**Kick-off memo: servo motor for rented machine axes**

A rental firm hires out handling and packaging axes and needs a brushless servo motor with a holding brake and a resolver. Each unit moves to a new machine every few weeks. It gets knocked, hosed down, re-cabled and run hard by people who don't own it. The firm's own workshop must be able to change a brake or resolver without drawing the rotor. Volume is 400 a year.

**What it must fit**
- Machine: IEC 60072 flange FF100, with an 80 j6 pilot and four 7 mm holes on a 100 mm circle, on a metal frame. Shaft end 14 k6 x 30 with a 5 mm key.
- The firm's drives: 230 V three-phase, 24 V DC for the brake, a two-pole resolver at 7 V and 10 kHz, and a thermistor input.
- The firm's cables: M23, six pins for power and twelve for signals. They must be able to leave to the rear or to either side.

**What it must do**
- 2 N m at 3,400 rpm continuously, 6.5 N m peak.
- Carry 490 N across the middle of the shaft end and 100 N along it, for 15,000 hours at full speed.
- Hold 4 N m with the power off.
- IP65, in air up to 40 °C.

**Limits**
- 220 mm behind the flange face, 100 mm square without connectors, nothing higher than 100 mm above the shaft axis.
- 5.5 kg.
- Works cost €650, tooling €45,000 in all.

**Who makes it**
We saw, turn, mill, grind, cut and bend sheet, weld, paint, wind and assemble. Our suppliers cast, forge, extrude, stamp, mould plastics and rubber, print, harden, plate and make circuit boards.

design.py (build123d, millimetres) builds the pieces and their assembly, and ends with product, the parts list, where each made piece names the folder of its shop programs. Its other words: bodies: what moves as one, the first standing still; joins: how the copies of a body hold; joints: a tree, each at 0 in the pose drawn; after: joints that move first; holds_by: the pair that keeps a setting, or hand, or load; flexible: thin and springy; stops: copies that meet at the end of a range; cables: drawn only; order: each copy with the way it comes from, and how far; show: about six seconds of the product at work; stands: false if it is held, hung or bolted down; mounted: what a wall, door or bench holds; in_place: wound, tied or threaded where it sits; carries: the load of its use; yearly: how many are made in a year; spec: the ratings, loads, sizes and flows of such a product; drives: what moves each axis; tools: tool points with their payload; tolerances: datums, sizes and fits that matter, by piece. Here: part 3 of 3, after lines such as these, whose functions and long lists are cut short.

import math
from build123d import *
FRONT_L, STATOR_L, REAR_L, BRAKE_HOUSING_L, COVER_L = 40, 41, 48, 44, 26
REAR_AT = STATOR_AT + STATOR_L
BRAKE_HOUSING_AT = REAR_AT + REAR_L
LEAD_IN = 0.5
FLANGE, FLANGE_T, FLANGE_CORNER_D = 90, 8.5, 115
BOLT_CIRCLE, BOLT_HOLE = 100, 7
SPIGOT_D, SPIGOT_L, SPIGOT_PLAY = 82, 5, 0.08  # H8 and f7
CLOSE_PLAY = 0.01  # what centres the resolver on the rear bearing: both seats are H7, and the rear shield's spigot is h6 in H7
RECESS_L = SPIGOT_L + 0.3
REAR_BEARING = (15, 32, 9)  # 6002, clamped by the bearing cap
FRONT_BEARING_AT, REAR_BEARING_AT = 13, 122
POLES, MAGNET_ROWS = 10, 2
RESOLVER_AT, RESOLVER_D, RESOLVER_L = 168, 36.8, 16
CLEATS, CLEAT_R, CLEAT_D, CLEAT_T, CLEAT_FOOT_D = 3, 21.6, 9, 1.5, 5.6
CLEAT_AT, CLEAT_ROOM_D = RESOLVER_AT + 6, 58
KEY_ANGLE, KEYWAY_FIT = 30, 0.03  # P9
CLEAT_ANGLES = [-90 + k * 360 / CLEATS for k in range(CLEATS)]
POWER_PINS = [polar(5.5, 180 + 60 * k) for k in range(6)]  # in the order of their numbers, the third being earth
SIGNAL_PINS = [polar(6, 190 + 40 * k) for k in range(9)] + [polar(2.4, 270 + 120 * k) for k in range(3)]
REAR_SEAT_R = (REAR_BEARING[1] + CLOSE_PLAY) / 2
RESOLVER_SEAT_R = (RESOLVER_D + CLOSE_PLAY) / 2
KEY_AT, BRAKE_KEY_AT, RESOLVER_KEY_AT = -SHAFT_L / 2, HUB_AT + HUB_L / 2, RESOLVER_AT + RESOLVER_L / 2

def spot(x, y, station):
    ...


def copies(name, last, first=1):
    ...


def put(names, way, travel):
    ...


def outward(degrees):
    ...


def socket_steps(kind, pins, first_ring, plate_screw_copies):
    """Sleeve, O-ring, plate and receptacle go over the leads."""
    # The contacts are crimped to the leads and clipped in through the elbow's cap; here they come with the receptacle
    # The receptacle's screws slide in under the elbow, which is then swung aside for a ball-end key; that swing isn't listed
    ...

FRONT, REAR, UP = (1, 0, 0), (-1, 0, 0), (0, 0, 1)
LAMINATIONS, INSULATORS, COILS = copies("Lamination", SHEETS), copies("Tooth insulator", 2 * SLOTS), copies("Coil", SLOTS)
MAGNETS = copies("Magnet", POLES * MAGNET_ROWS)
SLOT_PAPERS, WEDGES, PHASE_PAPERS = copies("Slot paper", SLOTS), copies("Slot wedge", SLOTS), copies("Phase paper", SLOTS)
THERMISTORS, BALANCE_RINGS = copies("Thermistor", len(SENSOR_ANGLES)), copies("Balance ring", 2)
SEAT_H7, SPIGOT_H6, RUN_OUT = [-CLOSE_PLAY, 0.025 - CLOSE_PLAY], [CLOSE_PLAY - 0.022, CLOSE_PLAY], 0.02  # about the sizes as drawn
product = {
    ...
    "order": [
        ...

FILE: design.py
        {"group": "stator", "steps": [
            {"group": "wound stack", "steps": [
                {"put": LAMINATIONS[:1]},
                *[put(name, REAR, 5) for name in LAMINATIONS[1:]],
                put(SLOT_PAPERS, REAR, 50),
                put(INSULATORS[0::2], FRONT, 10),
                put(INSULATORS[1::2], REAR, 10),
                {"put": COILS, "in_place": "wound"},
                put(WEDGES, FRONT, 60),
                put(PHASE_PAPERS, FRONT, 60),
                put(THERMISTORS, FRONT, 30),
                put("Star board-1", REAR, 10),
                put("Sensor lead sleeve-1", REAR, 12),  # then the stack is dipped in resin, baked and tested at high voltage
            ]},
            {"put": ["Stator housing-1"]},
            put("Dowel-2", REAR, 15),
            put("@wound stack", REAR, 60),
            put("Spigot O-ring-1", FRONT, 12),
            put("Spigot O-ring-2", REAR, 12),
        ]},
        put("@stator", REAR, 20),
        {"group": "rotor", "steps": [
            {"put": ["Shaft-1"]},
            put("Balance ring-1", REAR, 165),
            put("Rotor core-1", REAR, 160),
            put("Balance ring-2", REAR, 120),
            *[put(name, outward(KEY_ANGLE + k * 360 / POLES), 10) for k, name in enumerate(MAGNETS)],
            {"put": ["Bandage-1"], "in_place": "wound"},  # then the rotor is balanced to G2.5 in the planes of its two rings
            put(["Front bearing inner ring-1", "Front bearing outer ring-1"], FRONT, 60),
            {"group": "rear shield", "steps": [
                {"put": ["Rear shield-1"]},
                put("Dowel-3", REAR, 15),
                put(["Rear bearing inner ring-1", "Rear bearing outer ring-1"], FRONT, 55),
                put("Bearing cap-1", FRONT, 45),
                put(copies("Bearing screw", 4), REAR, 25),
                put("Spigot O-ring-3", REAR, 10),
            ]},
            # A tube through the shield's rear opening presses on the inner ring alone, with the shaft's drive end on the anvil: no ball is loaded
            put("@rear shield", REAR, 120),
            put("Bearing circlip-1", REAR, 65),
        ]},
        # The clamped bearing holds the rotor against the magnets' pull. The shield slides on two rods in the tie screws' holes, and a mandrel
        # in the shaft's end on a bush in the seal's seat; the stator's leads are fed into window and duct while the joint is still open
        put("@rotor", REAR, 180),
        put(copies("Tie screw", 4), REAR, 100),
        put("Brake shim-1", REAR, 50),  # sets the brake's gap
        put("Brake key-1", outward(KEY_ANGLE), 10),
        put(["Brake field-1", "Brake armature-1"], REAR, 65),  # the field goes on first and the armature after it; a unit takes one step
        put(copies("Brake screw", 4), REAR, 40),
        put("Brake shim-2", REAR, 35),  # fills the rest up to the circlip
        put("Brake circlip-1", REAR, 35),
        put("Resolver key-1", outward(KEY_ANGLE), 10),
        put("Brake housing-1", REAR, 70),
        put(copies("Housing screw", 4), REAR, 60),
        put(["Resolver stator-1", "Resolver rotor-1"], REAR, 30),  # one after the other
        put("Resolver shim-1", REAR, 14),
        put("Resolver nut-1", REAR, 12),  # 3 N m, against the brake
        *[{"put": [f"Resolver cleat-{k}"], "path": [[2 * v for v in outward(a)], [20 * v for v in REAR]]} for k, a in enumerate(CLEAT_ANGLES, 1)],
        put(copies("Cleat screw", CLEATS), REAR, 20),  # tightened at the resolver's zero; the cleats are drawn before they cock
        put("Earth terminal-1", UP, 10),
        put("Earth lock washer-1", UP, 10),
        put("Earth screw-1", UP, 16),
        *socket_steps("Signal", len(SIGNAL_PINS), 2, copies("Plate screw", 6, 5)),
        *socket_steps("Power", len(POWER_PINS), 1, copies("Plate screw", 4)),
        put("Dowel-4", REAR, 30),
        put("Spigot O-ring-4", REAR, 24),
        put("End cover-1", REAR, 25),
        put(copies("Cover screw", 4), REAR, 36),
        put("Shaft seal-1", FRONT, 42),  # greased, over a sleeve that covers keyway and shoulder
        put("Output key-1", outward(KEY_ANGLE), 10),
        put("Warning label-1", UP, 15),
    ],
    "show": [
        {"move": {"shaft": 720}, "seconds": 2, "steady": True},
        {"move": {"shaft": 450}, "seconds": 0.8},
        {"move": {"shaft": 720, "power swivel": 180}, "seconds": 1},
        {"move": {"shaft": 360, "signal swivel": -170}, "seconds": 1},
        {"move": {"shaft": 0, "signal swivel": 0, "power swivel": 0}, "seconds": 1.4},
    ],
    "carries": [{"on": ["Shaft-1"], "newtons": 490}],
    "tolerances": {
        "Rear shield": {"general": "ISO 2768-mK", "features": [
            {"at": [REAR_SEAT_R, 0, REAR_BEARING_AT + REAR_BEARING[2] / 2 - REAR_AT], "size": SEAT_H7, "position": RUN_OUT},
            {"at": [(SPIGOT_D - CLOSE_PLAY) / 2, 0, REAR_L + SPIGOT_L - 2 * LEAD_IN], "size": SPIGOT_H6, "position": RUN_OUT},
        ]},
        "Brake housing": {"general": "ISO 2768-mK", "features": [
            {"at": [SPIGOT_D / 2, 0, RECESS_L / 2], "size": "H7"},
            {"at": [RESOLVER_SEAT_R, 0, (RESOLVER_AT + CLEAT_AT) / 2 - BRAKE_HOUSING_AT], "size": SEAT_H7, "position": RUN_OUT},
        ]},
    },
    "stands": False,
    "mounted": ["Front shield-1"],
    "spec": {
        "grams": 4600,
        "size": [229, FLANGE, None],
        "volts": 230,
        "watts": 710,
        "ip": 65,
        "mates": [["Front shield-1", f"PCD {BOLT_CIRCLE}"]],
        "loads": [{"joint": "shaft", "newton_metres": 6.5}, {"on": "Shaft-1", "newtons": 490, "way": [0, 0, -1], "at": spot(0, 0, KEY_AT)}],
    },
}
